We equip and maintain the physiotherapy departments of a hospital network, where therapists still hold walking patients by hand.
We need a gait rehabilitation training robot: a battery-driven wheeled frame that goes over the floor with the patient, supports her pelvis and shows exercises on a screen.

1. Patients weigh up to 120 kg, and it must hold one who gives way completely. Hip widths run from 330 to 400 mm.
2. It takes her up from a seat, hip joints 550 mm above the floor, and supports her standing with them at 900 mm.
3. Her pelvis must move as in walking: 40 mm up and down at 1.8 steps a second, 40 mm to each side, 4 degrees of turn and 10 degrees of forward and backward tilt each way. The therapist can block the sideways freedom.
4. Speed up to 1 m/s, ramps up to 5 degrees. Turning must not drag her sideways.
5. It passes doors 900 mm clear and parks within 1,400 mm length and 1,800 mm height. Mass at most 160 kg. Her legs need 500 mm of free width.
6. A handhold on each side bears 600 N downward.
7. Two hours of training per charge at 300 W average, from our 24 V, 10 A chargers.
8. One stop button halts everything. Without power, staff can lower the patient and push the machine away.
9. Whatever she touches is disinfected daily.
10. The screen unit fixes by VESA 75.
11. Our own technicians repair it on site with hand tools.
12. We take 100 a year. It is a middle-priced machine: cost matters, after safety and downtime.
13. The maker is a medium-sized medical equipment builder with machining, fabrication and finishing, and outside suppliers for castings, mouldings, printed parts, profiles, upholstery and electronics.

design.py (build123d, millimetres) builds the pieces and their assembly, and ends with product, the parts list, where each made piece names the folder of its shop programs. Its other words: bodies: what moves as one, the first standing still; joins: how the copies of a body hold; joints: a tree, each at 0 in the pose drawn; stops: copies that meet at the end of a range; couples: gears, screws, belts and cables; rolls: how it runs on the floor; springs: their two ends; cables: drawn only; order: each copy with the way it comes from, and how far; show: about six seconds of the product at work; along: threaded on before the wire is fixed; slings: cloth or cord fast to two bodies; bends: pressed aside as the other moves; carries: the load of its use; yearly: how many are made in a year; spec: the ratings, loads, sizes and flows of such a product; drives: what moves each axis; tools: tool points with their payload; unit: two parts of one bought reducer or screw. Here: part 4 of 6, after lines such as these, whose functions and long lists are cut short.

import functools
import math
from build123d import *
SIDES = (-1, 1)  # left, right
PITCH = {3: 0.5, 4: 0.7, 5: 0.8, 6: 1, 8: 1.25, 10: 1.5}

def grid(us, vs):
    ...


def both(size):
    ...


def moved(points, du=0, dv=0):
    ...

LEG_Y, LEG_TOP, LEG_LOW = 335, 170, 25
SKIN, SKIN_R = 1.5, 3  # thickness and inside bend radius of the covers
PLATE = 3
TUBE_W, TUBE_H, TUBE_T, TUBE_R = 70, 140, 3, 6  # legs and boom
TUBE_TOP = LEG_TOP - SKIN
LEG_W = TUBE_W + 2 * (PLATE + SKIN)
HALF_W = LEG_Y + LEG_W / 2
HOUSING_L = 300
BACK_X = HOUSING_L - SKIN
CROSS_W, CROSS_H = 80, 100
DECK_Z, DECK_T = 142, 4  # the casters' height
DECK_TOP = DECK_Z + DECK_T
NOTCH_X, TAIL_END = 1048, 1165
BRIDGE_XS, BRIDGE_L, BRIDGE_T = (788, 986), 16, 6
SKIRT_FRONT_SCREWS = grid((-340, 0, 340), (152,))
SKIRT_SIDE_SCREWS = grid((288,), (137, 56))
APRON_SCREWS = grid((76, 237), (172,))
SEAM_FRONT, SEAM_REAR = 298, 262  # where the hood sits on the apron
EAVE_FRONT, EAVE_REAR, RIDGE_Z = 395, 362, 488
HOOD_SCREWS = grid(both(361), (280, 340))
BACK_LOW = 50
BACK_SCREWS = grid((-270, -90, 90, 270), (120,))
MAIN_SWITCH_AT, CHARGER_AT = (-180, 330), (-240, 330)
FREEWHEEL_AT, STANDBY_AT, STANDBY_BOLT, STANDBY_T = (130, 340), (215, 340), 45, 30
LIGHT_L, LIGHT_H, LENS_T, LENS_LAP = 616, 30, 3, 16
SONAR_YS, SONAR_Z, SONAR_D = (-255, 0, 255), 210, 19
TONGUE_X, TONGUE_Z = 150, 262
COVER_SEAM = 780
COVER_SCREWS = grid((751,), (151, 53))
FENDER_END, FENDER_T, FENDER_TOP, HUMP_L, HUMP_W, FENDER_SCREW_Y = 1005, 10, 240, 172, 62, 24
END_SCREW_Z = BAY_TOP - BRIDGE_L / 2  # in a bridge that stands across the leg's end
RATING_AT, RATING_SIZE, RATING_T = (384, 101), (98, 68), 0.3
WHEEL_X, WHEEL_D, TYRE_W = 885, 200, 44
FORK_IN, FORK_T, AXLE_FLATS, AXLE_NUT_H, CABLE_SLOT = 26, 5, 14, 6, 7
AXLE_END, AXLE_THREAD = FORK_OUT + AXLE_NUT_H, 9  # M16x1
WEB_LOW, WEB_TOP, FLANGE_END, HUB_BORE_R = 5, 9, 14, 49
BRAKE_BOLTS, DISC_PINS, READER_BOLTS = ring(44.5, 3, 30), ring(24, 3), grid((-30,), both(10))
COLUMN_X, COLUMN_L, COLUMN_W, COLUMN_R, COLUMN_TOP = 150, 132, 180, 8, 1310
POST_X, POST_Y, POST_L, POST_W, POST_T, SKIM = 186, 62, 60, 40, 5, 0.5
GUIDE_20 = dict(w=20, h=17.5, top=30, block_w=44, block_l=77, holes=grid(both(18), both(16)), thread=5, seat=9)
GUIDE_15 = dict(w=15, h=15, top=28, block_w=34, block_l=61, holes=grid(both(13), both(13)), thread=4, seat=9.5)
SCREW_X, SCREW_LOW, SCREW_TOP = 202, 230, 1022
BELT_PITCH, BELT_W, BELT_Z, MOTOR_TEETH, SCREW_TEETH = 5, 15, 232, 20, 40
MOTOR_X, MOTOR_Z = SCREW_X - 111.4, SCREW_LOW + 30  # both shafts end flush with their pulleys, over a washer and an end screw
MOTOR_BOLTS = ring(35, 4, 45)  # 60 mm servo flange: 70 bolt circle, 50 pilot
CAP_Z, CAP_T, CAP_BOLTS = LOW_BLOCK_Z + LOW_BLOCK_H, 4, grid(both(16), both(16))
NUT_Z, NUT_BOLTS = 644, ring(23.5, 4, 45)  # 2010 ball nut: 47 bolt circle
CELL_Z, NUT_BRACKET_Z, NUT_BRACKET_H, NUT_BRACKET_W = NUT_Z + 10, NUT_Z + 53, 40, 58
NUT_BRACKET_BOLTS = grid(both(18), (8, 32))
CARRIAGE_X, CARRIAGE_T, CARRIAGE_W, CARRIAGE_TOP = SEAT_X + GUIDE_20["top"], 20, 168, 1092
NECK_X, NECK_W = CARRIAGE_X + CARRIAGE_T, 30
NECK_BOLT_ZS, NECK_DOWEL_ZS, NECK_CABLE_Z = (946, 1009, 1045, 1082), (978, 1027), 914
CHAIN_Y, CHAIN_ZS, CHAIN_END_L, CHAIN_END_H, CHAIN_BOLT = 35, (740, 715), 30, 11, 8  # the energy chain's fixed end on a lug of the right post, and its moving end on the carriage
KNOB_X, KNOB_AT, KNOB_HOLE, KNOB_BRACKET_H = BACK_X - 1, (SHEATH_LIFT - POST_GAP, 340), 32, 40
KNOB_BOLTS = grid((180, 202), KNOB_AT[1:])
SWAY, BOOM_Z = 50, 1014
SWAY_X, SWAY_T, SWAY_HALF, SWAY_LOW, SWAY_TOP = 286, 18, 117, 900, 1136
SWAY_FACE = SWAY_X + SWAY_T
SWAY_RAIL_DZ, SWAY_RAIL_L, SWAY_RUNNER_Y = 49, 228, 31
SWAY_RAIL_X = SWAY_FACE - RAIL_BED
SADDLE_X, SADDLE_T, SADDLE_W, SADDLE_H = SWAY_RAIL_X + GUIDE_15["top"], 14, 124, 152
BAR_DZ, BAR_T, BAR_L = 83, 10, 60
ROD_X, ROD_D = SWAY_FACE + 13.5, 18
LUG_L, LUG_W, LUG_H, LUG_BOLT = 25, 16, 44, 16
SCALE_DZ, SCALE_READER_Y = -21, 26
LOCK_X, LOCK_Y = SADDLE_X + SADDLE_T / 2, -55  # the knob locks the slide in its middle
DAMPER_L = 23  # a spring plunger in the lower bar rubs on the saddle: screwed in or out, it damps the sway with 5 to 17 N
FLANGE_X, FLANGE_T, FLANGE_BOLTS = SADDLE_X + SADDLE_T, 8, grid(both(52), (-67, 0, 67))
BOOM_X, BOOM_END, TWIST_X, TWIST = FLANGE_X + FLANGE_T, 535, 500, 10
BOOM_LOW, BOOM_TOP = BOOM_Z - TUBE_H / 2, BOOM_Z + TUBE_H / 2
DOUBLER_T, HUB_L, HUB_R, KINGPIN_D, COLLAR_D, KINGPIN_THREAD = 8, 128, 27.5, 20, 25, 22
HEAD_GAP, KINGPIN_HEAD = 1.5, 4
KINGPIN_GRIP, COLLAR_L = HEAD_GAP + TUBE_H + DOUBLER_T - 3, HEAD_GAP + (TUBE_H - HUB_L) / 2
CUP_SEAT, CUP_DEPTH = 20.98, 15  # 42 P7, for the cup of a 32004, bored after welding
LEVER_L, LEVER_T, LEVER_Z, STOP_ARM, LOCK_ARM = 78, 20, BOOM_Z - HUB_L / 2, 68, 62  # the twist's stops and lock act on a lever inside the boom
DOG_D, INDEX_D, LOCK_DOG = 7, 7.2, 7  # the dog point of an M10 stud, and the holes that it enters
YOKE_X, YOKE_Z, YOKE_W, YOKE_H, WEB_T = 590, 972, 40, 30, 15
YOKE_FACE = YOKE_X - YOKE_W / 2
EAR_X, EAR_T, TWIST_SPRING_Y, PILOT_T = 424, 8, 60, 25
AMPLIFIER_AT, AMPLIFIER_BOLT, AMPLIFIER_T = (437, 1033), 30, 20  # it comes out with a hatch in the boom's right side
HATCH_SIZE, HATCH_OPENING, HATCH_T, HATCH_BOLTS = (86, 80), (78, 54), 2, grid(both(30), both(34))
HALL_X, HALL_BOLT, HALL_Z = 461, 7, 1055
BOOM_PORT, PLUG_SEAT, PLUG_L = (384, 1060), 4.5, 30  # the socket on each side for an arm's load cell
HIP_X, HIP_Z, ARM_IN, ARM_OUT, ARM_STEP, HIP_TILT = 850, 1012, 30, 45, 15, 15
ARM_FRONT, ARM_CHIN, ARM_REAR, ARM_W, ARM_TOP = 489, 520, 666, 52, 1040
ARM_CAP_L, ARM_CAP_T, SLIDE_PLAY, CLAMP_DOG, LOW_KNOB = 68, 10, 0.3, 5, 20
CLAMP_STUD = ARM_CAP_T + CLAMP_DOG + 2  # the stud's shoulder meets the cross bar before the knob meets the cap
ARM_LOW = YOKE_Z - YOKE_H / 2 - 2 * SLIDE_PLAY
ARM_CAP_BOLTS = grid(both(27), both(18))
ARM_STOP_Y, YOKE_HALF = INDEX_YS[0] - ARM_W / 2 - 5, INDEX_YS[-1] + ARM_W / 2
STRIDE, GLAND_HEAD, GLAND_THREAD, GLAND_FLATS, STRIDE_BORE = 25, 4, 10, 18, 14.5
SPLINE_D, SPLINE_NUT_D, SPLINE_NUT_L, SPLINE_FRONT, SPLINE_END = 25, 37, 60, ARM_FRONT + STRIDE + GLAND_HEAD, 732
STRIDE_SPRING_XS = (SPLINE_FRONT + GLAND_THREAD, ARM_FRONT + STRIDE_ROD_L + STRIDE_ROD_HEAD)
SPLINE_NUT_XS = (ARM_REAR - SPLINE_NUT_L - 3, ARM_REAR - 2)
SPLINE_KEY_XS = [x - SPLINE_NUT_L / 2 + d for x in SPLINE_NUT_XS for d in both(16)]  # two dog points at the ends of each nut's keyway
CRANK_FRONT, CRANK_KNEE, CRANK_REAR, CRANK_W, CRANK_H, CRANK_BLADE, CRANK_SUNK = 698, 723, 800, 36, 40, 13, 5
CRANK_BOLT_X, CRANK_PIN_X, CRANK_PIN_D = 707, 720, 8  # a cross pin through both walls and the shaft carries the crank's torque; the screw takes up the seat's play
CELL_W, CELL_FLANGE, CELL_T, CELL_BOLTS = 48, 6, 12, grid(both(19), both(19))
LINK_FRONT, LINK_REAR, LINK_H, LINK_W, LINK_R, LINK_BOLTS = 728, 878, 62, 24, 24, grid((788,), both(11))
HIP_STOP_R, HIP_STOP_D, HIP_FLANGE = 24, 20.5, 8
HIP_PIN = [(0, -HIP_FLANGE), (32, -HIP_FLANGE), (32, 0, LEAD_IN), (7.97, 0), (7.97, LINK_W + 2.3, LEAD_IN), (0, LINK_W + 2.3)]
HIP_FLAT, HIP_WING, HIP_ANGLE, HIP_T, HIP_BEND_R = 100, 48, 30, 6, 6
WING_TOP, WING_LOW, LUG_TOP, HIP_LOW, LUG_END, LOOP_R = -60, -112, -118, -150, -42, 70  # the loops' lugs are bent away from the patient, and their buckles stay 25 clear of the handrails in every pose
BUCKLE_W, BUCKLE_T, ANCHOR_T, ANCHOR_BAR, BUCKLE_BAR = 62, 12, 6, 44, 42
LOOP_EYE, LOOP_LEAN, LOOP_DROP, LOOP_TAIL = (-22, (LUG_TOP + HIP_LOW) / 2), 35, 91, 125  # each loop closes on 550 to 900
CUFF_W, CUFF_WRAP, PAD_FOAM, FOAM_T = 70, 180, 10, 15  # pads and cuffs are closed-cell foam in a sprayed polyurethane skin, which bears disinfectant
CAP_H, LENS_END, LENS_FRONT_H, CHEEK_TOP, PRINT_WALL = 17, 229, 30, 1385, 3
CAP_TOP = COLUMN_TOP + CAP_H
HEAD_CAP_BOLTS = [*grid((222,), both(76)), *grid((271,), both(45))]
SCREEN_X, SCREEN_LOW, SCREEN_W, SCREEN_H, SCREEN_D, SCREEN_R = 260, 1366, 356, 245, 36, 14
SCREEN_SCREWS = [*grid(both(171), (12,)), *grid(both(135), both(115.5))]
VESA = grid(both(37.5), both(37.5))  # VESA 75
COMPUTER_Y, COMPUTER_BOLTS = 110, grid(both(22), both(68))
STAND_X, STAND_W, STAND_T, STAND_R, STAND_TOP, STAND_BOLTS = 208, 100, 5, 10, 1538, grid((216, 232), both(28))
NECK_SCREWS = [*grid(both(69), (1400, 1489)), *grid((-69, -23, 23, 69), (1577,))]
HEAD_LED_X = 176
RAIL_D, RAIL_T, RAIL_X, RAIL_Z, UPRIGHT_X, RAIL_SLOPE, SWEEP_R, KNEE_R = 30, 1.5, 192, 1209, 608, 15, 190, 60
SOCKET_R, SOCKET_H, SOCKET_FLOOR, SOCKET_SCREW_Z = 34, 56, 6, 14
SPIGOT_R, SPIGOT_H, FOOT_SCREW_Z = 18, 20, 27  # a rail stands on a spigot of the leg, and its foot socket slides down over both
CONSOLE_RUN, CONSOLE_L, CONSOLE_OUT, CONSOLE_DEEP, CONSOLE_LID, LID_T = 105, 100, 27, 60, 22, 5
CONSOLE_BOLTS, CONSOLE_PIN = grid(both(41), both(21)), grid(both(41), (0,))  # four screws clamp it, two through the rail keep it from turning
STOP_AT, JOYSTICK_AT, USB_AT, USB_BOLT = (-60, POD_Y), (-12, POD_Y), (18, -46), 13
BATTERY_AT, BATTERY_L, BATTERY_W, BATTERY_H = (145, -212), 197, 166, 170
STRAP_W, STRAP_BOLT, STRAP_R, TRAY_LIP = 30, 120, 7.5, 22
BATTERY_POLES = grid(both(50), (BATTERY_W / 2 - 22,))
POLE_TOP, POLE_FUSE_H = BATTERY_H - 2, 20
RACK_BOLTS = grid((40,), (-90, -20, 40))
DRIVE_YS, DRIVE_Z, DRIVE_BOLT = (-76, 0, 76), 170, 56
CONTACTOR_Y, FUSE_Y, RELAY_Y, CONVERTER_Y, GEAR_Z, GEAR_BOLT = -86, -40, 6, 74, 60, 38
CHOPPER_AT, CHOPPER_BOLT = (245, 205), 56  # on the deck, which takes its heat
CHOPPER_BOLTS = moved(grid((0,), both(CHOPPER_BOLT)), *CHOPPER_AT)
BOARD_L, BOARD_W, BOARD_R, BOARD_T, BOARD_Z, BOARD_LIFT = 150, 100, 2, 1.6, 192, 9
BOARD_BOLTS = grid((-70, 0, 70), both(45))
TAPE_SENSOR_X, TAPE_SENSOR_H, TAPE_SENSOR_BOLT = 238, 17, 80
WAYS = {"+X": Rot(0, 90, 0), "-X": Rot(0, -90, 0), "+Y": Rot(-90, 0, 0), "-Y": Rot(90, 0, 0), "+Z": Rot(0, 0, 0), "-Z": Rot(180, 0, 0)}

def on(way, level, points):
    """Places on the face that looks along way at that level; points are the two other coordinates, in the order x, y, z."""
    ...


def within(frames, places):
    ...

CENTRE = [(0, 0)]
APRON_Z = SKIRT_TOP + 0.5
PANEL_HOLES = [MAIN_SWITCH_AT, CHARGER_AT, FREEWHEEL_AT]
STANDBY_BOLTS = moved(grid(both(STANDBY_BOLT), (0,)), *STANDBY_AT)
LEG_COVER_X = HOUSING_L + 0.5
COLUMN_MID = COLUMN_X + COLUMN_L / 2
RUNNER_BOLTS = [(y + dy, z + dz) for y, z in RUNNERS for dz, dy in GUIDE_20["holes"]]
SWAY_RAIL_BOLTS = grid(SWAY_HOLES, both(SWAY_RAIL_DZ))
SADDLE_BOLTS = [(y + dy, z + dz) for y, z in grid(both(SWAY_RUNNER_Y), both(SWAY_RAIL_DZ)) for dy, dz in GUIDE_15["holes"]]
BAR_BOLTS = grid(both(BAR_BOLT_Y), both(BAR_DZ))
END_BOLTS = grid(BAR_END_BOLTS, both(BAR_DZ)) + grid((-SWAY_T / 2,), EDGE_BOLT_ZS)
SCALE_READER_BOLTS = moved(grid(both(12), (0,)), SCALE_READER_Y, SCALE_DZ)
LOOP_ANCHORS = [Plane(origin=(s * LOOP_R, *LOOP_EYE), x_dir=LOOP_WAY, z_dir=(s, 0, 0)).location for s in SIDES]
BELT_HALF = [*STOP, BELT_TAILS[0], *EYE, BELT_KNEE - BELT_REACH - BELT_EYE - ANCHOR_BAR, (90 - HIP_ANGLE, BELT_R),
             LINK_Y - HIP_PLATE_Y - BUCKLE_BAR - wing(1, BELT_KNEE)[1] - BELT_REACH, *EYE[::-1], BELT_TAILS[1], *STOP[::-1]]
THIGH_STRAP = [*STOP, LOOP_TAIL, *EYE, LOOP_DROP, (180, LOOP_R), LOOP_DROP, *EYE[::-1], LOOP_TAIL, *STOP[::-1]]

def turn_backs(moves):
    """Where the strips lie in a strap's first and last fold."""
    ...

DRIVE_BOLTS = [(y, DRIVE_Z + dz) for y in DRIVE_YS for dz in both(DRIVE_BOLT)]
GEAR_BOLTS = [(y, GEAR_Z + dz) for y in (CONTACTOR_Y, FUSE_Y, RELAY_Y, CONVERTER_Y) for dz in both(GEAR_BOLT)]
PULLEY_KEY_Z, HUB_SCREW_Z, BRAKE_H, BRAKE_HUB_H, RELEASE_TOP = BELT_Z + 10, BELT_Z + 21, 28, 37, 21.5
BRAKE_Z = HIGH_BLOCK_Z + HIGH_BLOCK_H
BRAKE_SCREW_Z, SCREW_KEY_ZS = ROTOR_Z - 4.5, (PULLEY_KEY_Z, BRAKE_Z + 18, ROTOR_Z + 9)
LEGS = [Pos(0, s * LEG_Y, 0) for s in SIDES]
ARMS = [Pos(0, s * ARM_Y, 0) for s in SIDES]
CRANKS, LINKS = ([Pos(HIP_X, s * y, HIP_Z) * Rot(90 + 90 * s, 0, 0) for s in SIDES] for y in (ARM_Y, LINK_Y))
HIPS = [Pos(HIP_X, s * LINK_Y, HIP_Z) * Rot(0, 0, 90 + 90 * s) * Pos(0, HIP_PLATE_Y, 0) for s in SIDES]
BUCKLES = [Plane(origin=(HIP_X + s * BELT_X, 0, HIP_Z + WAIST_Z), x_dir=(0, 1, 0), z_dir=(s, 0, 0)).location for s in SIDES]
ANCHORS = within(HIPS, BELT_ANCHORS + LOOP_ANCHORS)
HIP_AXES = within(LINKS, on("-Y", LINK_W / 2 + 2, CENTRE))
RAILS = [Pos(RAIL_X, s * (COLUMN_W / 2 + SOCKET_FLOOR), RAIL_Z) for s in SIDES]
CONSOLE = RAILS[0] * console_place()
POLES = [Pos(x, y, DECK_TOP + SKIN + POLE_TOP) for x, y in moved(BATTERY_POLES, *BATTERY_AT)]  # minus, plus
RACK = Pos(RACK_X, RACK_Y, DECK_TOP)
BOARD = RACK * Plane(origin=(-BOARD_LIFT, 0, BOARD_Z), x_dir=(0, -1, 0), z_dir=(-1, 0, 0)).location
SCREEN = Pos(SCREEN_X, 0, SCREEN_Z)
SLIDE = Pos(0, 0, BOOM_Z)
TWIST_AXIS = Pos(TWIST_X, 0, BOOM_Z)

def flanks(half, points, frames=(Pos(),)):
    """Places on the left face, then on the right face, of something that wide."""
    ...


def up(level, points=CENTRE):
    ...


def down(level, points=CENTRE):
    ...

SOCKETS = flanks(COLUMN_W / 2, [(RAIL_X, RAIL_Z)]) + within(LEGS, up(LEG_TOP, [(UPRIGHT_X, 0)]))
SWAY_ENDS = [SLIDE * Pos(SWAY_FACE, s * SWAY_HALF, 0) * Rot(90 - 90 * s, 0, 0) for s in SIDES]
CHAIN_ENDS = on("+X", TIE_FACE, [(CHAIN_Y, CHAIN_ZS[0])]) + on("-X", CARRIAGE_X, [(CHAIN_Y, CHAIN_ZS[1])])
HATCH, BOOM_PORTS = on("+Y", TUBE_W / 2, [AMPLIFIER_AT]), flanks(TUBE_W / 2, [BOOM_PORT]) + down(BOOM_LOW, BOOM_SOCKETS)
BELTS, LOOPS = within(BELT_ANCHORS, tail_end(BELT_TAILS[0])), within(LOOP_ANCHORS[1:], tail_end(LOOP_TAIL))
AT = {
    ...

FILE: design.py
    "Knob bracket": [Pos(KNOB_X, 0, KNOB_AT[1])],
    "Knob bracket screw": on("-Y", -POST_Y - POST_W / 2 - PLATE, KNOB_BOLTS),
    "Lowering knob": on("+X", KNOB_X, [KNOB_AT]),
    "Chain end": CHAIN_ENDS,
    "Chain screw": within(CHAIN_ENDS, up(CHAIN_END_H - 4, grid(both(CHAIN_BOLT), (0,)))),
    "Carriage": [Pos(CARRIAGE_X, 0, NUT_BRACKET_Z)],
    "Runner screw": on("+X", NECK_X, RUNNER_BOLTS),
    "Nut bracket screw": on("+X", NECK_X, moved(NUT_BRACKET_BOLTS, 0, NUT_BRACKET_Z)),
    "Neck block": [Pos(NECK_X, 0, SWAY_LOW)],
    "Neck dowel": on("+X", CARRIAGE_X + 5, grid((0,), NECK_DOWEL_ZS)),
    "Neck bolt": on("+X", SWAY_FACE - 11, grid((0,), NECK_BOLT_ZS)),
    # Sway slide
    "Sway plate": [SLIDE * Pos(SWAY_X, 0, 0)],
    "Sway rail": [SLIDE * Pos(SWAY_RAIL_X, 0, z) * Rot(90, 0, 0) for z in both(SWAY_RAIL_DZ)],
    "Sway runner": [SLIDE * Pos(SWAY_RAIL_X, y, z) * Rot(90, 0, 0) for y, z in grid(both(SWAY_RUNNER_Y), both(SWAY_RAIL_DZ))],
    "Sway rail screw": within([SLIDE], on("+X", SWAY_RAIL_X + GUIDE_15["seat"], SWAY_RAIL_BOLTS)),
    "Sway bar": [SLIDE * Pos(SWAY_FACE, 0, BAR_DZ)],
    "Damper bar": [SLIDE * Pos(SWAY_FACE, 0, -BAR_DZ)],
    "Sway bar screw": within([SLIDE], on("-X", SWAY_X, BAR_BOLTS)),
    "Sway end": SWAY_ENDS,
    "Sway end screw": within(SWAY_ENDS, on("+Y", PLATE, END_BOLTS)),
    "Sway rod": within([SLIDE], on("+Y", 0, [(ROD_X, 0)])),
    "Sway rod screw": flanks(SWAY_HALF + PLATE, [(ROD_X, BOOM_Z)]),
    "Sway spring": flanks(LUG_W / 2, [(ROD_X, BOOM_Z)]),
    "Sway bellows": [SLIDE * Rot(90 - 90 * s, 0, 0) for s in SIDES],
    "Sway stop": within(SWAY_ENDS, on("+Y", 0, [(LOCK_X - SWAY_FACE, 0)])),
    "Sway scale": within([SLIDE], on("+X", SWAY_FACE, [(SCALE_READER_Y, SCALE_DZ)])),
    "Sway reader": within([SLIDE], on("-X", SADDLE_X, [(SCALE_READER_Y, SCALE_DZ)])),
    "Sway reader screw": within([SLIDE], on("-X", SADDLE_X - 3, SCALE_READER_BOLTS)),
    "Saddle": [SLIDE * Pos(SADDLE_X, 0, 0)],
    "Spring lug": [SLIDE * Pos(SADDLE_X, 0, 0)],
    "Saddle screw": within([SLIDE], on("+X", FLANGE_X - 6.5, SADDLE_BOLTS)),
    "Lug screw": within([SLIDE], on("+X", FLANGE_X - 6.5, grid((0,), both(LUG_BOLT)))),
    "Sway lock": [Pos(LOCK_X, LOCK_Y, BOOM_Z + SADDLE_H / 2 + 1)],
    "Sway damper": down(BOOM_Z - SADDLE_H / 2, [(LOCK_X, 0)]),
    # Boom and yoke
    "Boom flange": [SLIDE * Pos(FLANGE_X, 0, 0)],
    "Boom": [SLIDE * Pos(BOOM_X, 0, 0)],
    "Doubler": [Pos(TWIST_X, 0, BOOM_LOW - DOUBLER_T)],
    "Spring ear": [Pos(EAR_X, s * TWIST_SPRING_Y, YOKE_Z) * Rot(90 - 90 * s, 0, 0) for s in SIDES],
    "Flange screw": within([SLIDE], on("+X", BOOM_X, FLANGE_BOLTS)),
    "Amplifier": within(HATCH, down(0)),
    "Amplifier screw": within(HATCH, up(HATCH_T, grid(both(AMPLIFIER_BOLT), (0,)))),
    "Boom hatch": HATCH,
    "Hatch screw": within(HATCH, up(HATCH_T, HATCH_BOLTS)),
    "Twist sensor": down(BOOM_TOP - TUBE_T, [(HALL_X, 0)]),
    "Twist sensor screw": up(BOOM_TOP, grid((HALL_X,), both(HALL_BOLT))),
    "Twist magnet": on("-X", TWIST_X - HUB_R + 3.2, [(0, HALL_Z)]),
    "Boom socket": BOOM_PORTS,
    "Boom plug": within(BOOM_PORTS, up(PLUG_SEAT)),
    "Kingpin": [Pos(TWIST_X, 0, BOOM_TOP + HEAD_GAP)],
    "Kingpin nut": down(BOOM_LOW - DOUBLER_T, [(TWIST_X, 0)]),
    "Kingpin spacer": within([TWIST_AXIS], down(-HUB_L / 2)),
    "Twist bearing cone": within([TWIST_AXIS], down(CUP_DEPTH - HUB_L / 2) + up(HUB_L / 2 - CUP_DEPTH)),
    "Twist bearing cup": within([TWIST_AXIS], down(CUP_DEPTH - HUB_L / 2) + up(HUB_L / 2 - CUP_DEPTH)),
    "Yoke hub": [TWIST_AXIS],
    "Yoke web": [Pos(YOKE_X, 0, YOKE_Z)],
    "Twist lever": [Pos(TWIST_X, 0, LEVER_Z)],
    "Cross bar": [Pos(YOKE_X, 0, YOKE_Z)],
    "Bar end": flanks(YOKE_HALF, [(YOKE_X, YOKE_Z)]),
    "Twist spring": on("+X", EAR_X + EAR_T + PILOT_T, grid(both(TWIST_SPRING_Y), (YOKE_Z,))),
    "Spring pilot": [place for way, x in (("+X", EAR_X + EAR_T), ("-X", YOKE_FACE)) for place in on(way, x, grid(both(TWIST_SPRING_Y), (YOKE_Z,)))],
    "Twist stop": flanks(TUBE_W / 2 - TUBE_T, [(TWIST_X - STOP_ARM, LEVER_Z + LEVER_T / 2)]),
    "Twist lock": down(LEVER_Z - 1, [(TWIST_X - LOCK_ARM, 0)]),
    "Arm stop": up(YOKE_Z + YOKE_H / 2, grid((YOKE_X,), both(ARM_STOP_Y))),
    # Pelvic arms
    "Arm block": within(ARMS, [Pos(YOKE_X, 0, HIP_Z)]),
    "Arm cap": within(ARMS, [Pos(YOKE_X, 0, ARM_LOW - ARM_CAP_T)]),
    "Arm cap screw": within(ARMS, down(ARM_LOW - ARM_CAP_T + 6, moved(ARM_CAP_BOLTS, YOKE_X))),
    "Arm clamp": within(ARMS, down(YOKE_Z - YOKE_H / 2 + CLAMP_DOG, [(YOKE_X, 0)])),
    "Spline nut": within(ARMS, [place for x in SPLINE_NUT_XS for place in on("-X", x, [(0, HIP_Z)])]),
    "Spline shaft": within(ARMS, on("+X", SPLINE_FRONT, [(0, HIP_Z)])),
    "Spline set screw": within(ARMS, up(HIP_Z + SPLINE_NUT_D / 2 + 7.5, grid(SPLINE_KEY_XS, (0,)))),
    "Arm cell": within(ARMS, on("+X", ARM_FRONT, [(0, HIP_Z)])),
    "Arm cell screw": within(ARMS, on("-X", ARM_FRONT - CELL_FLANGE, moved(CELL_BOLTS, 0, HIP_Z))),
    "Stride rod": within(ARMS, on("+X", ARM_FRONT, [(0, HIP_Z)])),
    "Stride gland": within(ARMS, on("+X", SPLINE_FRONT, [(0, HIP_Z)])),
    "Stride spring": within(ARMS, [place for x in STRIDE_SPRING_XS for place in on("+X", x, [(0, HIP_Z)])]),
    "Arm bellows": within(ARMS, on("+X", ARM_REAR, [(0, HIP_Z)])),
    "Arm crank": CRANKS,
    "Crank screw": within(CRANKS, on("+Y", CRANK_W / 2, [(CRANK_BOLT_X - HIP_X, 0)])),
    "Crank pin": within(ARMS, up(HIP_Z - CRANK_H / 2, [(CRANK_PIN_X, 0)])),
    "Hip link": LINKS,
    "Link screw": within(LINKS, on("-Y", -LINK_W / 2, moved(LINK_BOLTS, -HIP_X))),
    "Hip bush": HIP_AXES,
    "Hip pin": HIP_AXES,
    "Hip plate": HIPS,
    "Hip stop": within(HIP_AXES, up(-HIP_FLANGE, [(-HIP_STOP_R, 0)])),
    "Hip washer": within(HIP_AXES, up(HIP_PIN[-1][1])),
    "Hip screw": within(HIP_AXES, up(HIP_PIN[-1][1] + 2)),
    "Hip pad": within(HIPS, [Pos(0, HIP_T, HIP_LOW)]),
    "Belt half": within(HIPS, BELTS),
    "Buckle": BUCKLES,
    "Belt pad": within(BUCKLES, down(0)),
    "Strap buckle": ANCHORS,
    "Buckle screw": within(ANCHORS, up(ANCHOR_T)),
    "Thigh strap": within(HIPS, LOOPS),
    "Thigh cuff": within(within(HIPS, LOOP_ANCHORS[1:]), [Pos(ANCHOR_BAR + LOOP_DROP, 0, -LOOP_R) * WAYS["+Y"] * Rot(0, 0, -CUFF_WRAP / 2)]),
    "Strap stop": within(HIPS, within(BELTS, turn_backs(BELT_HALF)) + within(LOOPS, turn_backs(THIGH_STRAP))),
    # Battery and electronics
    "Battery tray": up(DECK_TOP, [BATTERY_AT]),
    "Battery": up(DECK_TOP + SKIN, [BATTERY_AT]),
    "Pole fuse": POLES[1:],
    "Pole screw": within(POLES[1:], up(POLE_FUSE_H)),
    "Battery strap": up(DECK_TOP + SKIN, [BATTERY_AT]),
    "Strap screw": up(DECK_TOP + SKIN + PLATE, moved(grid(both(STRAP_BOLT), (0,)), *BATTERY_AT)),
    "Rack": [RACK],
    "Rack nut": within([RACK], on("-X", 0, DRIVE_BOLTS) + on("+X", PLATE, GEAR_BOLTS)),
    "Rack screw": within([RACK], up(PLATE, RACK_BOLTS)),
    "Servo drive": within([RACK], on("+X", PLATE, grid(DRIVE_YS, (DRIVE_Z,)))),
    "Contactor": within([RACK], on("-X", 0, [(CONTACTOR_Y, GEAR_Z)])),
    "Fuse holder": within([RACK], on("-X", 0, [(FUSE_Y, GEAR_Z)])),
    "Safety relay": within([RACK], on("-X", 0, [(RELAY_Y, GEAR_Z)])),
    "Converter": within([RACK], on("-X", 0, [(CONVERTER_Y, GEAR_Z)])),
    "Drive screw": within([RACK], on("+X", PLATE + 3, DRIVE_BOLTS)),
    "Gear screw": within([RACK], on("-X", -3, GEAR_BOLTS)),
    "Brake chopper": [Pos(*CHOPPER_AT, DECK_TOP) * Rot(0, 0, 90)],
    "Chopper screw": up(DECK_TOP + 3, CHOPPER_BOLTS),
    "Control board": [BOARD],
    "Standoff": within([BOARD], up(-BOARD_LIFT - PLATE, BOARD_BOLTS)),
    "Board screw": within([BOARD], up(BOARD_T, BOARD_BOLTS)),
    "Tape sensor": [Pos(TAPE_SENSOR_X, 0, DECK_Z - CROSS_H - TAPE_SENSOR_H)],
    "Tape sensor screw": down(DECK_Z - CROSS_H - TAPE_SENSOR_H, grid((TAPE_SENSOR_X,), both(TAPE_SENSOR_BOLT))),
    # Covers
    "Skirt": up(LEG_LOW),
    "Skirt front screw": on("-X", 0, SKIRT_FRONT_SCREWS),
    "Skirt side screw": flanks(HALF_W, SKIRT_SIDE_SCREWS),
    "Apron": up(APRON_Z),
    "Tongue": up(TONGUE_Z, grid((TONGUE_X,), both(HALF_W - 1.5 * SKIN))),
    "Apron screw": flanks(HALF_W, APRON_SCREWS),
    "Sonar": on("-X", 0, grid(SONAR_YS, (SONAR_Z,))),
    "Front lens": [Pos(SKIN, 0, SEAM_FRONT + LIGHT_H / 2)],
    "Front light": on("+X", SKIN + LENS_T, [(0, SEAM_FRONT + LIGHT_H / 2)]),
    "Hood band": up(SEAM_REAR),
    "Hood roof": up(EAVE_FRONT),
    "Hood nut": on("-X", BACK_X - SKIN, HOOD_SCREWS),
    "Back panel": [Pos(BACK_X, 0, BACK_LOW)],
    "Back screw": on("+X", HOUSING_L, BACK_SCREWS),
    "Hood screw": on("+X", HOUSING_L, HOOD_SCREWS),
    "Main switch": on("+X", HOUSING_L, [MAIN_SWITCH_AT]),
    "Charging socket": on("+X", HOUSING_L, [CHARGER_AT]),
    "Freewheel switch": on("+X", HOUSING_L, [FREEWHEEL_AT]),
    "Standby battery": on("-X", BACK_X, [STANDBY_AT]),
    "Standby screw": on("+X", HOUSING_L, STANDBY_BOLTS),
    "Panel nut": on("-X", BACK_X, PANEL_HOLES) + within([CONSOLE], down(CONSOLE_LID - LID_T, [STOP_AT, JOYSTICK_AT])) + on("-X", KNOB_X - PLATE, [KNOB_AT]),
    "Left leg cover": [LEGS[0] * Pos(LEG_COVER_X, 0, LEG_TOP)],
    "Right leg cover": [LEGS[1] * Pos(LEG_COVER_X, 0, LEG_TOP)],
    "Leg bush": [LEGS[0] * Pos(UPRIGHT_X, 0, TUBE_TOP - 6)],
    "Leg cover screw": on("+Y", LEG_W / 2 - LEG_Y, COVER_SCREWS) + on("-Y", LEG_Y - LEG_W / 2, COVER_SCREWS),
    "Wheel cover": within(LEGS, [Pos(COVER_SEAM, 0, LEG_TOP)]),
    "Wheel cover screw": within(LEGS, on("+X", TAIL_END + SKIN, grid(both(FENDER_SCREW_Y), (END_SCREW_Z,)))),
    "Fender": within(LEGS, [Pos(WHEEL_X, 0, LEG_TOP)]),
    "Fender screw": within(LEGS, up(LEG_TOP + FENDER_T - 4.5, grid(BRIDGE_XS, both(FENDER_SCREW_Y)))),
    "Rating plate": on("-Y", -HALF_W, [RATING_AT]),
    # Head
    "Screen stand": [Pos(SCREEN_X, 0, COLUMN_TOP)],
    "Stand screw": up(COLUMN_TOP + STAND_T, STAND_BOLTS),
    "Column cap": [Pos(COLUMN_MID, 0, COLUMN_TOP)],
    "Column cap screw": up(COLUMN_TOP + 10, HEAD_CAP_BOLTS),
    "Status light": up(CAP_TOP - PRINT_WALL, [(HEAD_LED_X, -4)]),
    "Status lens": [Pos(COLUMN_X, 0, CAP_TOP)],
    "Screen neck": [Pos(SCREEN_X, 0, CAP_TOP)],
    "Neck screw": on("-X", SCREEN_X - 2, NECK_SCREWS),
    "Screen back": [SCREEN],
    "VESA nut": within([SCREEN], on("+X", PLATE, VESA)),
    "VESA screw": within([SCREEN], on("-X", -STAND_T, VESA)),
    "Computer": within([SCREEN], on("+X", PLATE, [(COMPUTER_Y, 0)])),
    "Computer screw": within([SCREEN], on("+X", PLATE + 2, moved(COMPUTER_BOLTS, COMPUTER_Y))),
    "Screen frame": [SCREEN * Pos(PLATE, 0, 0)],
    "Touch panel": within([SCREEN], on("-X", SCREEN_D - PRINT_WALL, CENTRE)),
    "Screen screw": within([SCREEN], on("-X", 0, SCREEN_SCREWS)),
    # Handrails and console
    "Left rail": RAILS[:1],
    "Right rail": RAILS[1:],
    "Rail socket": SOCKETS[:2],
    "Foot socket": SOCKETS[2:],
    "Socket bolt": within(SOCKETS[:2], up(SOCKET_FLOOR)),
    "Rail set screw": flanks(RAIL_D / 2 + 16, [(0, SOCKET_SCREW_Z)], SOCKETS[:2]) + flanks(SPIGOT_R + 15.9, [(0, SOCKET_SCREW_Z)], SOCKETS[2:])
    + within(SOCKETS[2:], on("+X", RAIL_D / 2 + 16, [(0, FOOT_SCREW_Z)])),
    "Grip": [RAILS[0], RAILS[1] * Rot(0, RAIL_SLOPE, 0) * Rot(180, 0, 0) * Rot(0, -RAIL_SLOPE, 0)],
    "Console body": [CONSOLE],
    "Console lid": [CONSOLE],
    "Console insert": within([CONSOLE], up(0, CONSOLE_BOLTS) + up(-RAIL_D / 2 - 1, CONSOLE_PIN)),
    "Console screw": within([CONSOLE], up(13, CONSOLE_BOLTS)),
    "Console pin screw": within([CONSOLE], up(CONSOLE_LID - 4, CONSOLE_PIN)),
    "Stop button": within([CONSOLE], up(CONSOLE_LID, [STOP_AT])),
    "Joystick": within([CONSOLE], up(CONSOLE_LID, [JOYSTICK_AT])),
    "USB socket": within([CONSOLE], on("-Y", -CONSOLE_OUT, [USB_AT])),
    "USB screw": within([CONSOLE], on("-Y", -CONSOLE_OUT, moved(grid(both(USB_BOLT), (0,)), *USB_AT))),
}


def placed(name, shape):
    return [place * shape for place in AT[name]]


def made(folder, material, finish, **more):
    return {"folder": folder, "material": material, "finish": finish, **more}


def bought(name, **more):
    return {"bought": name, **more}


def thread(d, pitch, place, length, male=False):
    """A thread that runs from a place down its axis."""
    return {"male": male, "d": d, "pitch": pitch, "from": list(place.position), "to": list((place * Pos(0, 0, -length)).position)}


def tapped(d, places, depth):
    return [thread(d, PITCH[d], place, depth) for place in places]


def knob_thread(length, dog=0):
    return [thread(10, PITCH[10], Pos(0, 0, length), length - dog, male=True)]


def runner_threads(size):
    return tapped(size["thread"], on("+X", size["top"], [(y, z) for z, y in size["holes"]]), 6.5)


WHITE, GREY, FRAME_PAINT, ARM_PAINT, BLUE = "#e6e7e3 paint", "#a7a9a7 paint", "#2e3032 paint", "#17181a paint", "#3560ff plastic"
BRAKED_CASTER, PLAIN_CASTER = "swivel caster 100 with pedal brake, M10, 110 kg", "swivel caster 100, 125 high, M10, 110 kg"
HUB_MOTOR = "frameless outer-rotor motor 24 V 200 W, 12 N m rated, 30 N m peak, 152 x 20"
WHEEL_BRAKE, RING_ENCODER = "spring-applied brake 24 V 20 W, 15 N m, 97 x 20, with counter plate and floating disc", "magnetic ring encoder 5 V, 4096 lines"
LIFT_GUIDE = "profile rail guide size 20, 860 long, with two blocks and long-term lubrication units"
SWAY_GUIDE = "profile rail guide size 15, 228 long, drilled at 30 pitch, with two blocks and long-term lubrication units"
BALL_SCREW = "ball screw 20 x 10 with flanged nut, safety nut and long-term lubrication unit, ends machined"
LIFT_MOTOR, LIFT_BRAKE = "servo motor 24 V 600 W, 1.91 N m, 3000 rpm, absolute encoder", "spring-applied brake 24 V 8 W, 4 N m, with self-returning hand release"
SWAY_SENSOR, SPLINE = "magnetic linear encoder 5 V with scale", "ball spline 25 with two nuts 37 x 60 in tandem, ends machined and bored"
PANEL_THREAD = [thread(22, 1, Pos(), 16, male=True)]
STAINLESS = dict(material="stainless steel 304", finish="stainless steel")  # fasteners that are wiped with the harness

PIECES = {
    # Frame
    "Leg tube": made("leg_tube", "mild steel S235", FRAME_PAINT),
    "Cross tube": made("cross_tube", "mild steel S235", FRAME_PAINT),
    "Deck": made("deck", "mild steel S235", FRAME_PAINT),
    "Nose bar": made("nose_bar", "mild steel S235", FRAME_PAINT),
    "Horn": made("horn", "mild steel S235", FRAME_PAINT),
    "Caster pad": made("caster_pad", "mild steel S235", FRAME_PAINT),
    "End cap": made("end_cap", "mild steel S235", FRAME_PAINT),
    "Column pad": made("column_pad", "mild steel S235", FRAME_PAINT),
    "Bay plate": made("bay_plate", "mild steel S235", FRAME_PAINT),
    "Tail plate": made("tail_plate", "mild steel S235", FRAME_PAINT),
    "Tail roof": made("tail_roof", "mild steel S235", FRAME_PAINT),
    "Bridge": made("bridge", "mild steel S235", FRAME_PAINT),
    "Rail spigot": made("rail_spigot", "mild steel S235", FRAME_PAINT),
    "End plug": bought("push-in buffer plug 28 for a 16 hole", material="HDPE", finish="white plastic", grams=4),
    "Deck grommet": bought("cable grommet 8 x 12 x 4", material="rubber", finish="black rubber", grams=1),
    # Casters
    "Front caster head": bought(BRAKED_CASTER, material="mild steel S235", finish="zinc steel", grams=230, threads=tapped(10, up(0), 20)),
    "Front caster fork": bought(BRAKED_CASTER, material="PA6-GF30", finish="#8d9092 plastic", grams=310),
    "Front caster wheel": bought(BRAKED_CASTER, material="PA6", finish="#6f7274 plastic", grams=220),
    "Rear caster head": bought(PLAIN_CASTER, material="mild steel S235", finish="zinc steel", grams=150, threads=tapped(10, up(0), 12)),
    "Rear caster fork": bought(PLAIN_CASTER, material="PA6-GF30", finish="#8d9092 plastic", grams=170),
    "Rear caster wheel": bought(PLAIN_CASTER, material="PA6", finish="#6f7274 plastic", grams=220),
    "Caster screw": bought("ISO4762 M10x25"),
    "Caster flap": made("caster_flap", "aluminium 6061-T6", "anodised aluminium"),
    "Flap screw": bought("ISO10642 M10x20"),
    "Flap pin": made("flap_pin", "stainless steel 303", "stainless steel"),
    "Flap stop": bought("FOOT 20x5"),

    # Wheel drives
    "Axle": made("axle", "steel C45", "blackened steel", threads=[thread(16, 1, place, AXLE_THREAD, male=True) for place in up(AXLE_END) + down(-AXLE_END)]),
    "Stator hub": made("stator_hub", "aluminium 6061-T6", "anodised aluminium"),
    "Drum": made("drum", "aluminium 6061-T6", "black anodised"),
    "Wheel lid": made("wheel_lid", "aluminium 6061-T6", "black anodised"),
    "Tyre": bought("solid polyurethane tyre 200 x 44, 170 bore", material="TPU", finish="black rubber", grams=440),
    "Wheel stator": bought(HUB_MOTOR, material="electrical steel M270-35A", finish="copper", grams=1150),
    "Wheel rotor": bought(HUB_MOTOR, material="mild steel S235", finish="nickel", grams=410),
    "Wheel brake": bought(WHEEL_BRAKE, material="mild steel S235", finish="blackened steel", grams=730, threads=tapped(4, up(WEB_LOW, BRAKE_BOLTS), 7)),
    "Brake disc": bought(WHEEL_BRAKE, material="mild steel S235", finish="steel", grams=80),
    "Encoder head": bought(RING_ENCODER, material="PBT-GF30", finish="green plastic", grams=6),
    "Encoder ring": bought(RING_ENCODER, material="stainless steel 430", finish="blackened steel", grams=20),
    "Wheel bearing inner": bought("BEARING 6804"),
    "Wheel bearing outer": bought("BEARING 6804"),
    "Hub screw": bought("ISO4762 M4x8"),
    "Wheel brake screw": bought("ISO7380 M4x10"),
    "Disc pin": bought("ISO2338 5x10"),
    "Encoder screw": bought("ISO7380 M3x6"),
    "Lid screw": bought("ISO7380 M4x12"),
    # Swing arms
    "Fork plate": made("fork_plate", "mild steel S235", "zinc steel"),
    "Pivot block": made("pivot_block", "aluminium 6061-T6", "anodised aluminium"),
    "Tail block": made("tail_block", "aluminium 6061-T6", "anodised aluminium"),
    "Fork screw": bought("ultra-low head socket screw M5x16, head 9 x 1.5", material="alloy steel 42CrMo4", finish="blackened steel", grams=2.8, threads=[thread(5, PITCH[5], Pos(), 16, male=True)]),
    "Axle nut": bought("hub motor axle nut M16x1, 22 across, 6 high", material="steel C45", finish="zinc steel", grams=10, threads=[thread(16, 1, Pos(0, 0, AXLE_NUT_H), AXLE_NUT_H)]),
    "Cable tie": bought("cable tie 2.5 x 100", material="PA6", finish="black plastic", grams=0.2),
    "Swing bush": made("swing_bush", "phosphor bronze", "bronze"),
    "Swing shim": bought("DIN 988 shim ring 12 x 18 x 1", material="spring steel", finish="steel", grams=1),
    "Pivot pin": made("pivot_pin", "stainless steel 303", "stainless steel"),
    "Pivot screw": bought("ISO4762 M5x16"),
    "Wheel spring": made("wheel_spring", "spring steel", "blackened steel"),
    "Spring spacer": made("spring_spacer", "aluminium 6061-T6", "anodised aluminium"),
    "Bump stop": bought("FOOT 20x5"),
    "Droop stop": bought("FOOT 12x5"),
    "Spring bolt": bought("ISO4762 M8x25"),
    # Column
    "Column foot": made("column_foot", "mild steel S235", FRAME_PAINT),
    "Post": made("post", "mild steel S235", FRAME_PAINT),
    "Post boss": made("post_boss", "mild steel S235", FRAME_PAINT),
    "Low tie": made("low_tie", "mild steel S235", FRAME_PAINT),
    "High tie": made("high_tie", "mild steel S235", FRAME_PAINT),
    "Chain lug": made("chain_lug", "mild steel S235", FRAME_PAINT),
    "Head plate": made("head_plate", "mild steel S235", FRAME_PAINT),
    "Post grommet": bought("cable grommet 18 x 22 x 5", material="rubber", finish="black rubber", grams=2),
    "Head grommet": bought("cable grommet 18 x 22 x 5", material="rubber", finish="black rubber", grams=2),
    "Foot bolt": bought("ISO4762 M10x25"),
    "Foot dowel": bought("ISO2338 8x24"),
    "Column shell": made("column_shell", "aluminium 6063-T6", GREY),
    "Shell screw": bought("ISO7380 M10x16"),
    "Left brush": bought("self-adhesive strip brush 30 x 3", material="felt", finish="black felt", grams=45, flexible=True),
    "Right brush": bought("self-adhesive strip brush 30 x 3", material="felt", finish="black felt", grams=45, flexible=True),
    # Lift
    "Lift rail": bought(LIFT_GUIDE, material="bearing steel 100Cr6", finish="steel", grams=1900),
    "Lift runner": bought(LIFT_GUIDE, material="bearing steel 100Cr6", finish="steel", grams=300, threads=runner_threads(GUIDE_20)),
    "Lift rail screw": bought("ISO4762 M5x16"),
    "Ball screw": bought(BALL_SCREW, material="steel C45", finish="steel", grams=1720,
                         threads=[thread(15, 1, Pos(0, 0, CAP_Z - 18 - SCREW_LOW), 10, male=True), *tapped(4, down(0) + up(SCREW_TOP - SCREW_LOW), 10)]),
    "Ball nut": bought(BALL_SCREW, material="case-hardening steel 16MnCr5", finish="steel", grams=370),
    "Safety nut": bought(BALL_SCREW, material="phosphor bronze", finish="bronze", grams=190),
    "Lift cell": bought("ring load cell 3 kN, 2 mV/V, 56 x 37 x 43", material="stainless steel 304", finish="stainless steel", grams=400, threads=tapped(6, up(NUT_BRACKET_Z - CELL_Z, NUT_BOLTS), NUT_BRACKET_Z - CELL_Z)),
    "Nut bracket": made("nut_bracket", "aluminium 6061-T6", "anodised aluminium"),
    "Nut screw": bought("ISO4762 M6x30"),
    "Cell screw": bought("ISO4762 M6x45"),
    "Low block": made("low_block", "aluminium 6061-T6", "anodised aluminium"),
    "High block": made("high_block", "aluminium 6061-T6", "anodised aluminium"),
    "Bearing cap": made("bearing_cap", "mild steel S235", "zinc steel"),
    "Bearing cap screw": bought("ISO10642 M4x12"),
    "Thrust bearing inner": bought("angular contact ball bearing 7002", material="bearing steel 100Cr6", finish="steel", grams=11),
    "Thrust bearing outer": bought("angular contact ball bearing 7002", material="bearing steel 100Cr6", finish="steel", grams=22),
    "Top bearing inner": bought("BEARING 6002"),
    "Top bearing outer": bought("BEARING 6002"),
    "Lock nut": bought("slotted locknut M15x1", material="steel C45", finish="blackened steel", grams=18, threads=[thread(15, 1, Pos(0, 0, 8), 8)]),
    "Lift buffer": bought("hollow rubber buffer 44 x 24 x 21", material="rubber", finish="black rubber", grams=27),
    "Block screw": bought("ISO4762 M6x65"),
    "Block dowel": bought("ISO2338 8x20"),
    "Lift brake": bought(LIFT_BRAKE, material="mild steel S235", finish="blackened steel", grams=400),
    "Lift brake hub": bought(LIFT_BRAKE, material="steel C45", finish="steel", grams=70, threads=tapped(4, on("+Y", 12, [(0, BRAKE_SCREW_Z - BRAKE_Z)]), 6)),
    "Lift brake screw": bought("ISO4762 M4x40"),
    "Overspeed drum": made("overspeed_drum", "steel C45", "blackened steel"),
    "Overspeed rotor": bought("centrifugal brake rotor for a 58 drum, 12 bore, closes at 1650 rpm, 2.4 N m at 2400 rpm", material="mild steel S235", finish="zinc steel", grams=250),
    "Screw key": bought("DIN 6885 key 4 x 4 x 16", material="steel C45", finish="steel", grams=2),
    "Screw pulley": bought("timing pulley HTD 5M, 40 teeth, 15 wide, 12 bore", material="aluminium 6061-T6", finish="aluminium", grams=160, threads=tapped(4, on("+Y", 12, [(0, HUB_SCREW_Z - BELT_Z)]), 6)),
    "Motor pulley": bought("timing pulley HTD 5M, 20 teeth, 15 wide, 14 bore", material="aluminium 6061-T6", finish="aluminium", grams=40, threads=tapped(4, on("+Y", 13, [(0, HUB_SCREW_Z - BELT_Z)]), 6)),
    "Hub set screw": bought("ISO4026 M4x6"),
    "End washer": bought("large washer 4.3 x 20 x 1.5", material="mild steel S235", finish="zinc steel", grams=3.5),
    "End screw": bought("ISO7380 M4x10"),
    "Screw encoder ring": bought(RING_ENCODER, material="stainless steel 430", finish="blackened steel", grams=30),
    "Screw encoder head": bought(RING_ENCODER, material="PBT-GF30", finish="green plastic", grams=6),
    "Screw encoder screw": bought("ISO7380 M3x8"),
    "Timing belt": bought("timing belt HTD 375-5M-15", material="rubber CR", finish="black rubber", grams=22),
    "Lift motor": bought(LIFT_MOTOR, material="aluminium 6061-T6", finish="black paint", grams=1800, threads=tapped(5, down(0, MOTOR_BOLTS), 8)),
    "Lift motor shaft": bought(LIFT_MOTOR, material="steel C45", finish="steel", grams=85, threads=tapped(4, down(SCREW_LOW - MOTOR_Z), 10)),
    "Motor key": bought("DIN 6885 key 5 x 5 x 16", material="steel C45", finish="steel", grams=3),
    "Motor bracket": made("motor_bracket", "mild steel S235", "zinc steel"),
    "Motor screw": bought("ISO4762 M5x12"),
    "Bracket screw": bought("ISO4762 M6x14"),
    "Limit switch": bought("inductive proximity switch 24 V, 4 mm range on all metals, normally closed", material="PBT-GF30", finish="#d98a1c plastic", grams=20),
    "Limit screw": bought("ISO4762 M3x30"),
    "Release adjuster": bought("Bowden cable adjuster M5 for a 5 sheath", material="brass C360", finish="nickel", grams=5, threads=[thread(5, PITCH[5], Pos(0, 0, 5), 17, male=True)]),
    "Adjuster nut": bought("ISO4035 M5"),
    "Release nipple": bought("Bowden cable nipple 6 x 4, swaged on a 1.6 wire", material="brass C360", finish="nickel", grams=1),
    "Sheath clip": bought("push-in cable clip for a 5 cable and an 8 hole", material="PA6", finish="black plastic", grams=1),
    "Knob bracket": made("knob_bracket", "mild steel S235", "zinc steel"),
    "Knob bracket screw": bought("ISO7380 M5x10"),
    "Lowering knob": bought("red pull knob with sheath stop and Bowden cable, sheath 5 x 640, 22 hole", material="PA6-GF30", finish="#c01f2a plastic", grams=70, threads=PANEL_THREAD),
    "Chain end": bought("end bracket with strain relief for a micro energy chain 8 x 8, R32, 480 long", material="PA6-GF30", finish="black plastic", grams=4),
    "Chain screw": bought("ISO4762 M3x12"),
    "Carriage": made("carriage", "aluminium 6061-T6", "anodised aluminium"),
    "Runner screw": bought("ISO4762 M5x25"),
    "Nut bracket screw": bought("ISO4762 M6x35"),
    "Neck block": made("neck_block", "aluminium 6061-T6", "anodised aluminium"),
    "Neck dowel": bought("ISO2338 8x50"),
    "Neck bolt": bought("ISO4762 M10x45"),
    # Sway slide
    "Sway plate": made("sway_plate", "aluminium 6061-T6", WHITE),
    "Sway rail": bought(SWAY_GUIDE, material="bearing steel 100Cr6", finish="steel", grams=330),
    "Sway runner": bought(SWAY_GUIDE, material="bearing steel 100Cr6", finish="steel", grams=180, threads=runner_threads(GUIDE_15)),
    "Sway rail screw": bought("ISO4762 M4x20"),
    "Sway bar": made("sway_bar", "aluminium 6061-T6", WHITE),
    "Damper bar": made("damper_bar", "aluminium 6061-T6", WHITE),
    "Sway bar screw": bought("ISO7380 M5x30"),
    "Sway end": made("sway_end", "aluminium 5052-H32", WHITE),
    "Sway end screw": bought("ISO7380 M4x10"),
    "Sway rod": made("sway_rod", "acetal (POM)", "white plastic"),
    "Sway rod screw": bought("ISO7380 M5x12"),
    "Sway spring": made("sway_spring", "spring steel", "blackened steel"),
    "Sway bellows": bought("flat pleated bellows 128 wide, 8 to 110 long", material="fabric", finish="black fabric", grams=15),
    "Sway stop": bought("FOOT 12x5"),
    "Sway scale": bought(SWAY_SENSOR, material="stainless steel 430", finish="blackened steel", grams=9),
    "Sway reader": bought(SWAY_SENSOR, material="PBT-GF30", finish="black plastic", grams=12),
    "Sway reader screw": bought("ISO7380 M3x10"),
    "Saddle": made("saddle", "aluminium 6061-T6", "anodised aluminium"),
    "Spring lug": made("spring_lug", "acetal (POM)", "black plastic"),
    "Saddle screw": bought("ISO4762 M4x12"),
    "Lug screw": bought("ISO4762 M4x16"),
    "Sway lock": bought("star knob 50 with stud M10x16", material="PA6-GF30", finish="black plastic", grams=45, threads=knob_thread(16)),
    "Sway damper": bought("spring plunger M10 with acetal pin, 20 to 70 N, with thread lock", material="stainless steel 303", finish="stainless steel", grams=9, threads=[thread(10, PITCH[10], Pos(0, 0, DAMPER_L), DAMPER_L - 2, male=True)]),
    # Boom and yoke
    "Boom flange": made("boom_flange", "mild steel S235", WHITE),
    "Boom": made("boom", "mild steel S235", WHITE, threads=[thread(12, 1.5, Pos(-BOOM_X, 0, -BOOM_Z) * place, TUBE_T) for place in BOOM_PORTS]),
    "Doubler": made("doubler", "mild steel S235", WHITE),
    "Spring ear": made("spring_ear", "mild steel S235", WHITE),
    "Flange screw": bought("ISO4762 M6x20"),
    "Amplifier": bought("CAN sensor module 24 V 2 W: three bridge inputs, a quadrature counter, a 0-5 V input, keyed plugs", material="aluminium 6061-T6", finish="#2c5f9e paint", grams=110, threads=tapped(4, down(0, grid(both(AMPLIFIER_BOLT), (0,))), 8)),
    "Amplifier screw": bought("ISO7380 M4x8"),
    "Boom hatch": made("boom_hatch", "mild steel S235", WHITE),
    "Hatch screw": bought("ISO7380 M4x6"),
    "Twist sensor": bought("Hall angle sensor 5 V, analogue", material="PBT-GF30", finish="black plastic", grams=15, threads=tapped(3, down(0, grid((0,), both(HALL_BOLT))), 8)),
    "Twist sensor screw": bought("ISO7380 M3x8"),
    "Twist magnet": bought("MAGNET 6x3"),
    "Boom socket": bought("keyed M8 panel socket, 4 poles, with leads, M12x1.5", material="brass C360", finish="nickel", grams=12, threads=[thread(12, 1.5, Pos(), 8, male=True), thread(8, 1, Pos(0, 0, PLUG_SEAT + 6), 7, male=True)]),
    "Boom plug": bought("keyed M8 plug, 4 poles, moulded on its lead", material="TPU", finish="black plastic", grams=6, threads=[thread(8, 1, Pos(0, 0, 7), 7)]),
    "Kingpin": made("kingpin", "steel C45", "zinc steel", threads=[thread(16, 1.5, Pos(0, 0, -KINGPIN_GRIP), KINGPIN_THREAD, male=True)]),
    "Kingpin nut": bought("DIN 985 nylon-insert lock nut M16x1.5", material="steel C45", finish="zinc steel", grams=34, threads=[thread(16, 1.5, Pos(0, 0, 16), 16)]),
    "Kingpin spacer": bought("DIN 988 support ring 20 x 28 x 3", material="spring steel", finish="steel", grams=7),
    "Twist bearing cone": bought("tapered roller bearing 32004", material="bearing steel 100Cr6", finish="steel", grams=60),
    "Twist bearing cup": bought("tapered roller bearing 32004", material="bearing steel 100Cr6", finish="steel", grams=40),
    "Yoke hub": made("yoke_hub", "mild steel S235", ARM_PAINT),
    "Yoke web": made("yoke_web", "mild steel S235", ARM_PAINT),
    "Twist lever": made("twist_lever", "mild steel S235", ARM_PAINT),
    "Cross bar": made("cross_bar", "mild steel S235", ARM_PAINT),
    "Bar end": made("bar_end", "mild steel S235", ARM_PAINT),
    "Twist spring": made("twist_spring", "spring steel", ARM_PAINT),
    "Spring pilot": made("spring_pilot", "aluminium 6061-T6", "black anodised"),
    "Twist stop": bought("FOOT 20x5"),
    "Twist lock": bought("low star knob 50 with stud M10x20, dog point", material="PA6-GF30", finish="black plastic", grams=40, threads=knob_thread(20, LOCK_DOG)),
    "Arm stop": bought("ISO4762 M6x8"),
    # Pelvic arms
    "Arm block": made("arm_block", "aluminium 6061-T6", ARM_PAINT),
    "Arm cap": made("arm_cap", "aluminium 6061-T6", ARM_PAINT),
    "Arm cap screw": bought("ISO4762 M6x16"),
    "Arm clamp": bought("low star knob 50 with stud M10x17, dog point", material="PA6-GF30", finish="black plastic", grams=38, threads=knob_thread(CLAMP_STUD, CLAMP_DOG)),
    "Spline nut": bought(SPLINE, material="bearing steel 100Cr6", finish="steel", grams=250),
    "Spline shaft": bought(SPLINE, material="hardened shaft steel", finish="steel", grams=630, threads=[thread(16, 1.5, down(3)[0], GLAND_THREAD), *tapped(6, on("+Y", SPLINE_D / 2, [(0, CRANK_BOLT_X - SPLINE_FRONT)]), SPLINE_D)]),
    "Spline set screw": bought("ISO 4028 set screw M6x10 with dog point", material="alloy steel 42CrMo4", finish="blackened steel", grams=1.4, threads=[thread(6, 1, Pos(), 7, male=True)]),
    "Arm cell": bought("flat tension and compression load cell 1 kN, 2 mV/V, M6", material="stainless steel 304", finish=ARM_PAINT, grams=150, threads=tapped(6, up(0), CELL_T)),
    "Arm cell screw": bought("ISO4762 M4x12"),
    "Stride rod": bought("ISO 7379 shoulder screw 8 x 90, M6", material="alloy steel 42CrMo4", finish="steel", grams=42, threads=[thread(6, 1, Pos(), 11, male=True)]),
    "Stride gland": made("stride_gland", "phosphor bronze", "bronze", threads=[thread(16, 1.5, Pos(0, 0, GLAND_THREAD), GLAND_THREAD - 2.5, male=True)]),
    "Stride spring": made("stride_spring", "spring steel", "blackened steel"),
    "Arm bellows": bought("round bellows 26 x 36 of coated fabric, 7 to 58 long", material="fabric", finish="black fabric", grams=5),
    "Arm crank": made("arm_crank", "aluminium 6061-T6", ARM_PAINT),
    "Crank screw": bought("ISO7380 M6x20", **STAINLESS),
    "Crank pin": bought("ISO 8750 coiled spring pin 8 x 40", material="stainless steel 420", finish="stainless steel", grams=9),
    "Hip link": made("hip_link", "aluminium 6061-T6", "#2b2d3a paint"),
    "Link screw": bought("ISO7380 M6x30", **STAINLESS),
    "Hip bush": made("hip_bush", "phosphor bronze", "bronze"),
    "Hip pin": made("hip_pin", "structural steel S355", ARM_PAINT),
    "Hip plate": made("hip_plate", "mild steel S235", ARM_PAINT),
    "Hip stop": bought("ISO 8734 hardened dowel pin 8 m6 x 16", material="bearing steel 100Cr6", finish="steel", grams=6),
    "Hip washer": bought("DIN 440 washer M6", grams=5, **STAINLESS),
    "Hip screw": bought("ISO7380 M6x12", **STAINLESS),
    "Hip pad": made("hip_pad", "foam", ARM_PAINT),
    "Belt half": made("belt_half", "fabric", "black fabric"),
    "Buckle": bought("steel harness buckle 50, 15 kN, with sunk button, safety catch and two adjusters", material="structural steel S355", finish=ARM_PAINT, grams=150),
    "Belt pad": made("belt_pad", "foam", ARM_PAINT),
    "Strap buckle": bought("bolt-on steel harness buckle 50, 15 kN, M6, with sunk button, safety catch and adjuster", material="structural steel S355", finish=ARM_PAINT, grams=90),
    "Buckle screw": bought("ISO7380 M6x12", **STAINLESS),
    "Thigh strap": made("thigh_strap", "fabric", "black fabric"),
    "Thigh cuff": made("thigh_cuff", "foam", ARM_PAINT),
    "Strap stop": made("strap_stop", "fabric", "black fabric"),
    # Battery and electronics
    "Battery tray": made("battery_tray", "steel DC01", "zinc steel"),
    "Battery": bought("LiFePO4 battery 24 V 30 Ah, 60 A, with protection board and thermistor", material="ABS", finish="#20303f plastic", grams=6800, threads=tapped(6, up(POLE_TOP, BATTERY_POLES), 12)),
    "Pole fuse": bought("battery terminal fuse block with fuses 60 A and 15 A", material="PA6-GF30 V0", finish="#a22c26 plastic", grams=45),
    "Pole screw": bought("ISO4762 M6x30"),
    "Battery strap": made("battery_strap", "aluminium 5052-H32", "aluminium"),
    "Strap screw": bought("ISO7380 M5x10"),
    "Rack": made("rack", "aluminium 5052-H32", "aluminium"),
    "Rack nut": bought("CLINCH M4"),
    "Rack screw": bought("ISO7380 M5x8"),
    "Servo drive": bought("servo drive 24 V, 30 A rated, 60 A peak, CAN, two-channel safe torque off, two encoder inputs, brake output 24 V 1 A, selectable dynamic brake", material="aluminium 6061-T6", finish="black paint", grams=330),
    "Contactor": bought("DC contactor 100 A with mirror contact, coil 24 V 3 W", material="PA6-GF30 V0", finish="black plastic", grams=380),
    "Fuse holder": bought("fuse holder with MIDI fuse 50 A and blade fuse 7.5 A", material="PA6-GF30 V0", finish="#a22c26 plastic", grams=70),
    "Safety relay": bought("safety relay, two channels, eight safety contacts, feedback loop, 24 V 3 W, manual reset", material="PC V0", finish="#e2b81c plastic", grams=300),
    "Converter": bought("DC-DC converter 24 V to 12 V, 60 W", material="aluminium 6061-T6", finish="aluminium", grams=260),
    "Drive screw": bought("ISO7380 M4x8"),
    "Gear screw": bought("ISO7380 M4x8"),
    "Brake chopper": bought("brake chopper for a 24 V bus, on at 31 V, with 1 ohm resistor, 900 W peak", material="aluminium 6061-T6", finish="aluminium", grams=330),
    "Chopper screw": bought("ISO7380 M4x8"),
    "Control board": made("control_board", "FR4", "green plastic"),
    "Standoff": bought("STANDOFF M3x12"),
    "Board screw": bought("ISO7380 M3x6"),
    "Tape sensor": bought("magnetic guide sensor 24 V 1 W, CAN", material="aluminium 6061-T6", finish="black paint", grams=170),
    "Tape sensor screw": bought("ISO7380 M4x20"),
    # Covers
    "Skirt": made("skirt", "steel DC01", WHITE),
    "Skirt front screw": bought("ISO7380 M4x6"),
    "Skirt side screw": bought("ISO7380 M4x6"),
    "Apron": made("apron", "aluminium 5052-H32", WHITE),
    "Tongue": made("tongue", "aluminium 5052-H32", WHITE),
    "Apron screw": bought("ISO7380 M4x6"),
    "Sonar": bought("push-in ultrasonic sensor 5 V, 19 hole", material="ABS", finish=WHITE, grams=14),
    "Front lens": made("front_lens", "acrylic", BLUE),
    "Front light": bought("self-adhesive LED bar 24 V 6 W, blue, 600 long", material="aluminium 6063-T6", finish="aluminium", grams=95),
    "Hood band": made("hood_band", "aluminium 5052-H32", GREY),
    "Hood roof": made("hood_roof", "aluminium 5052-H32", GREY),
    "Hood nut": bought("CLINCH M4"),
    "Back panel": made("back_panel", "aluminium 5052-H32", GREY),
    "Back screw": bought("ISO7380 M4x6"),
    "Hood screw": bought("ISO7380 M4x6"),
    "Main switch": bought("battery isolator switch 24 V 100 A, 22 hole", material="PA6-GF30 V0", finish="black plastic", grams=70, threads=PANEL_THREAD),
    "Charging socket": bought("charging socket 24 V 10 A with drive inhibit pin, 22 hole", material="PA6-GF30 V0", finish="black plastic", grams=30, threads=PANEL_THREAD),
    "Freewheel switch": bought("key switch, two changeover contacts and a positively opening NC contact 24 V 3 A, key trapped when turned, 22 hole", material="PA6-GF30 V0", finish="black plastic", grams=45, threads=PANEL_THREAD),
    "Standby battery": bought("standby battery 24 V 0.6 Ah with charger and fuse", material="ABS", finish="#20303f plastic", grams=200, threads=tapped(4, down(0, grid((0,), both(STANDBY_BOLT))), 8)),
    "Standby screw": bought("ISO7380 M4x8"),
    "Panel nut": bought("panel nut M22x1", material="PA6-GF30", finish="black plastic", grams=3, threads=[thread(22, 1, Pos(0, 0, 4), 4)]),
    "Left leg cover": made("left_leg_cover", "aluminium 5052-H32", WHITE),
    "Right leg cover": made("right_leg_cover", "aluminium 5052-H32", WHITE),
    "Leg bush": bought("rubber cable bush 10 x 14 x 8", material="rubber", finish="black rubber", grams=1),
    "Leg cover screw": bought("ISO7380 M4x6"),
    "Wheel cover": made("wheel_cover", "aluminium 5052-H32", WHITE),
    "Wheel cover screw": bought("ISO7380 M4x8"),
    "Fender": made("fender", "PA12", WHITE),
    "Fender screw": bought("ISO7380 M4x12"),
    "Rating plate": made("rating_plate", "aluminium 1050-H14", "#b3b6b8 paint"),
    # Head
    "Screen stand": made("screen_stand", "structural steel S355", "zinc steel"),
    "Stand screw": bought("ISO4762 M5x10"),
    "Column cap": made("column_cap", "PA12", WHITE),
    "Column cap screw": bought("ISO4762 M4x16"),
    "Status light": bought("self-adhesive LED strip 24 V 2 W, blue, 128 long", material="PC", finish="white plastic", grams=5),
    "Status lens": made("status_lens", "PETG", BLUE),
    "Screen neck": made("screen_neck", "PA12", WHITE),
    "Neck screw": bought("ISO7380 M3x5"),
    "Screen back": made("screen_back", "aluminium 5052-H32", WHITE),
    "VESA nut": bought("CLINCH M4"),
    "VESA screw": bought("ISO7380 M4x10"),
    "Computer": bought("fanless embedded computer 12 V 8 W with CAN and a current-limited USB host port", material="aluminium 6061-T6", finish="aluminium", grams=230),
    "Computer screw": bought("ISO7380 M3x5"),
    "Screen frame": made("screen_frame", "PA12", WHITE),
    "Touch panel": bought("14 inch LCD touch panel 12 V 7 W", material="glass", finish="#0d1420 plastic", grams=750),
    "Screen screw": bought("TAPPING 2.9x9.5"),
    # Handrails and console
    "Left rail": made("left_rail", "mild steel S235", WHITE),
    "Right rail": made("right_rail", "mild steel S235", WHITE),
    "Rail socket": made("rail_socket", "aluminium 6061-T6", WHITE),
    "Foot socket": made("foot_socket", "aluminium 6061-T6", WHITE),
    "Socket bolt": bought("ISO4762 M10x20"),
    "Rail set screw": bought("ISO4026 M6x16"),
    "Grip": bought("smooth silicone rubber sleeve 38 x 30 x 185", material="rubber", finish="#f1f0e8 rubber", grams=90),
    "Console body": made("console_body", "PA12", WHITE),
    "Console lid": made("console_lid", "PA12", WHITE),
    "Console insert": bought("INSERT M4x8"),
    "Console screw": bought("ISO4762 M4x20"),
    "Console pin screw": bought("ISO4762 M4x40"),
    "Stop button": bought("emergency stop button, latching, three NC contacts 24 V 3 A, 22 hole", material="PC", finish="#c01f2a plastic", grams=40, threads=PANEL_THREAD),
    "Joystick": bought("Hall joystick, two axes and reset button, 5 V, 22 hole", material="PA6-GF30", finish="black plastic", grams=60, threads=PANEL_THREAD),
    "USB socket": bought("panel USB socket, type A", material="PVC", finish="black plastic", grams=12, threads=tapped(3, up(-PRINT_WALL, grid(both(USB_BOLT), (0,))), 6)),
    "USB screw": bought("ISO7380 M3x8"),
}


# ======== How it goes together ========
def copies(*names, part=0, of=1):
    """The copies of those pieces, or one of `of` equal shares of each (left, right)."""
    return [f"{name}-{k + 1}" for name in names for k in range(part * len(AT[name]) // of, (part + 1) * len(AT[name]) // of)]


def side(k, *names):
    return copies(*names, part=k, of=2)


def put(names, way=None, travel=60, **more):
    return {"put": [names] if isinstance(names, str) else names, **({"from": list(way), "travel": travel} if way else {}), **more}
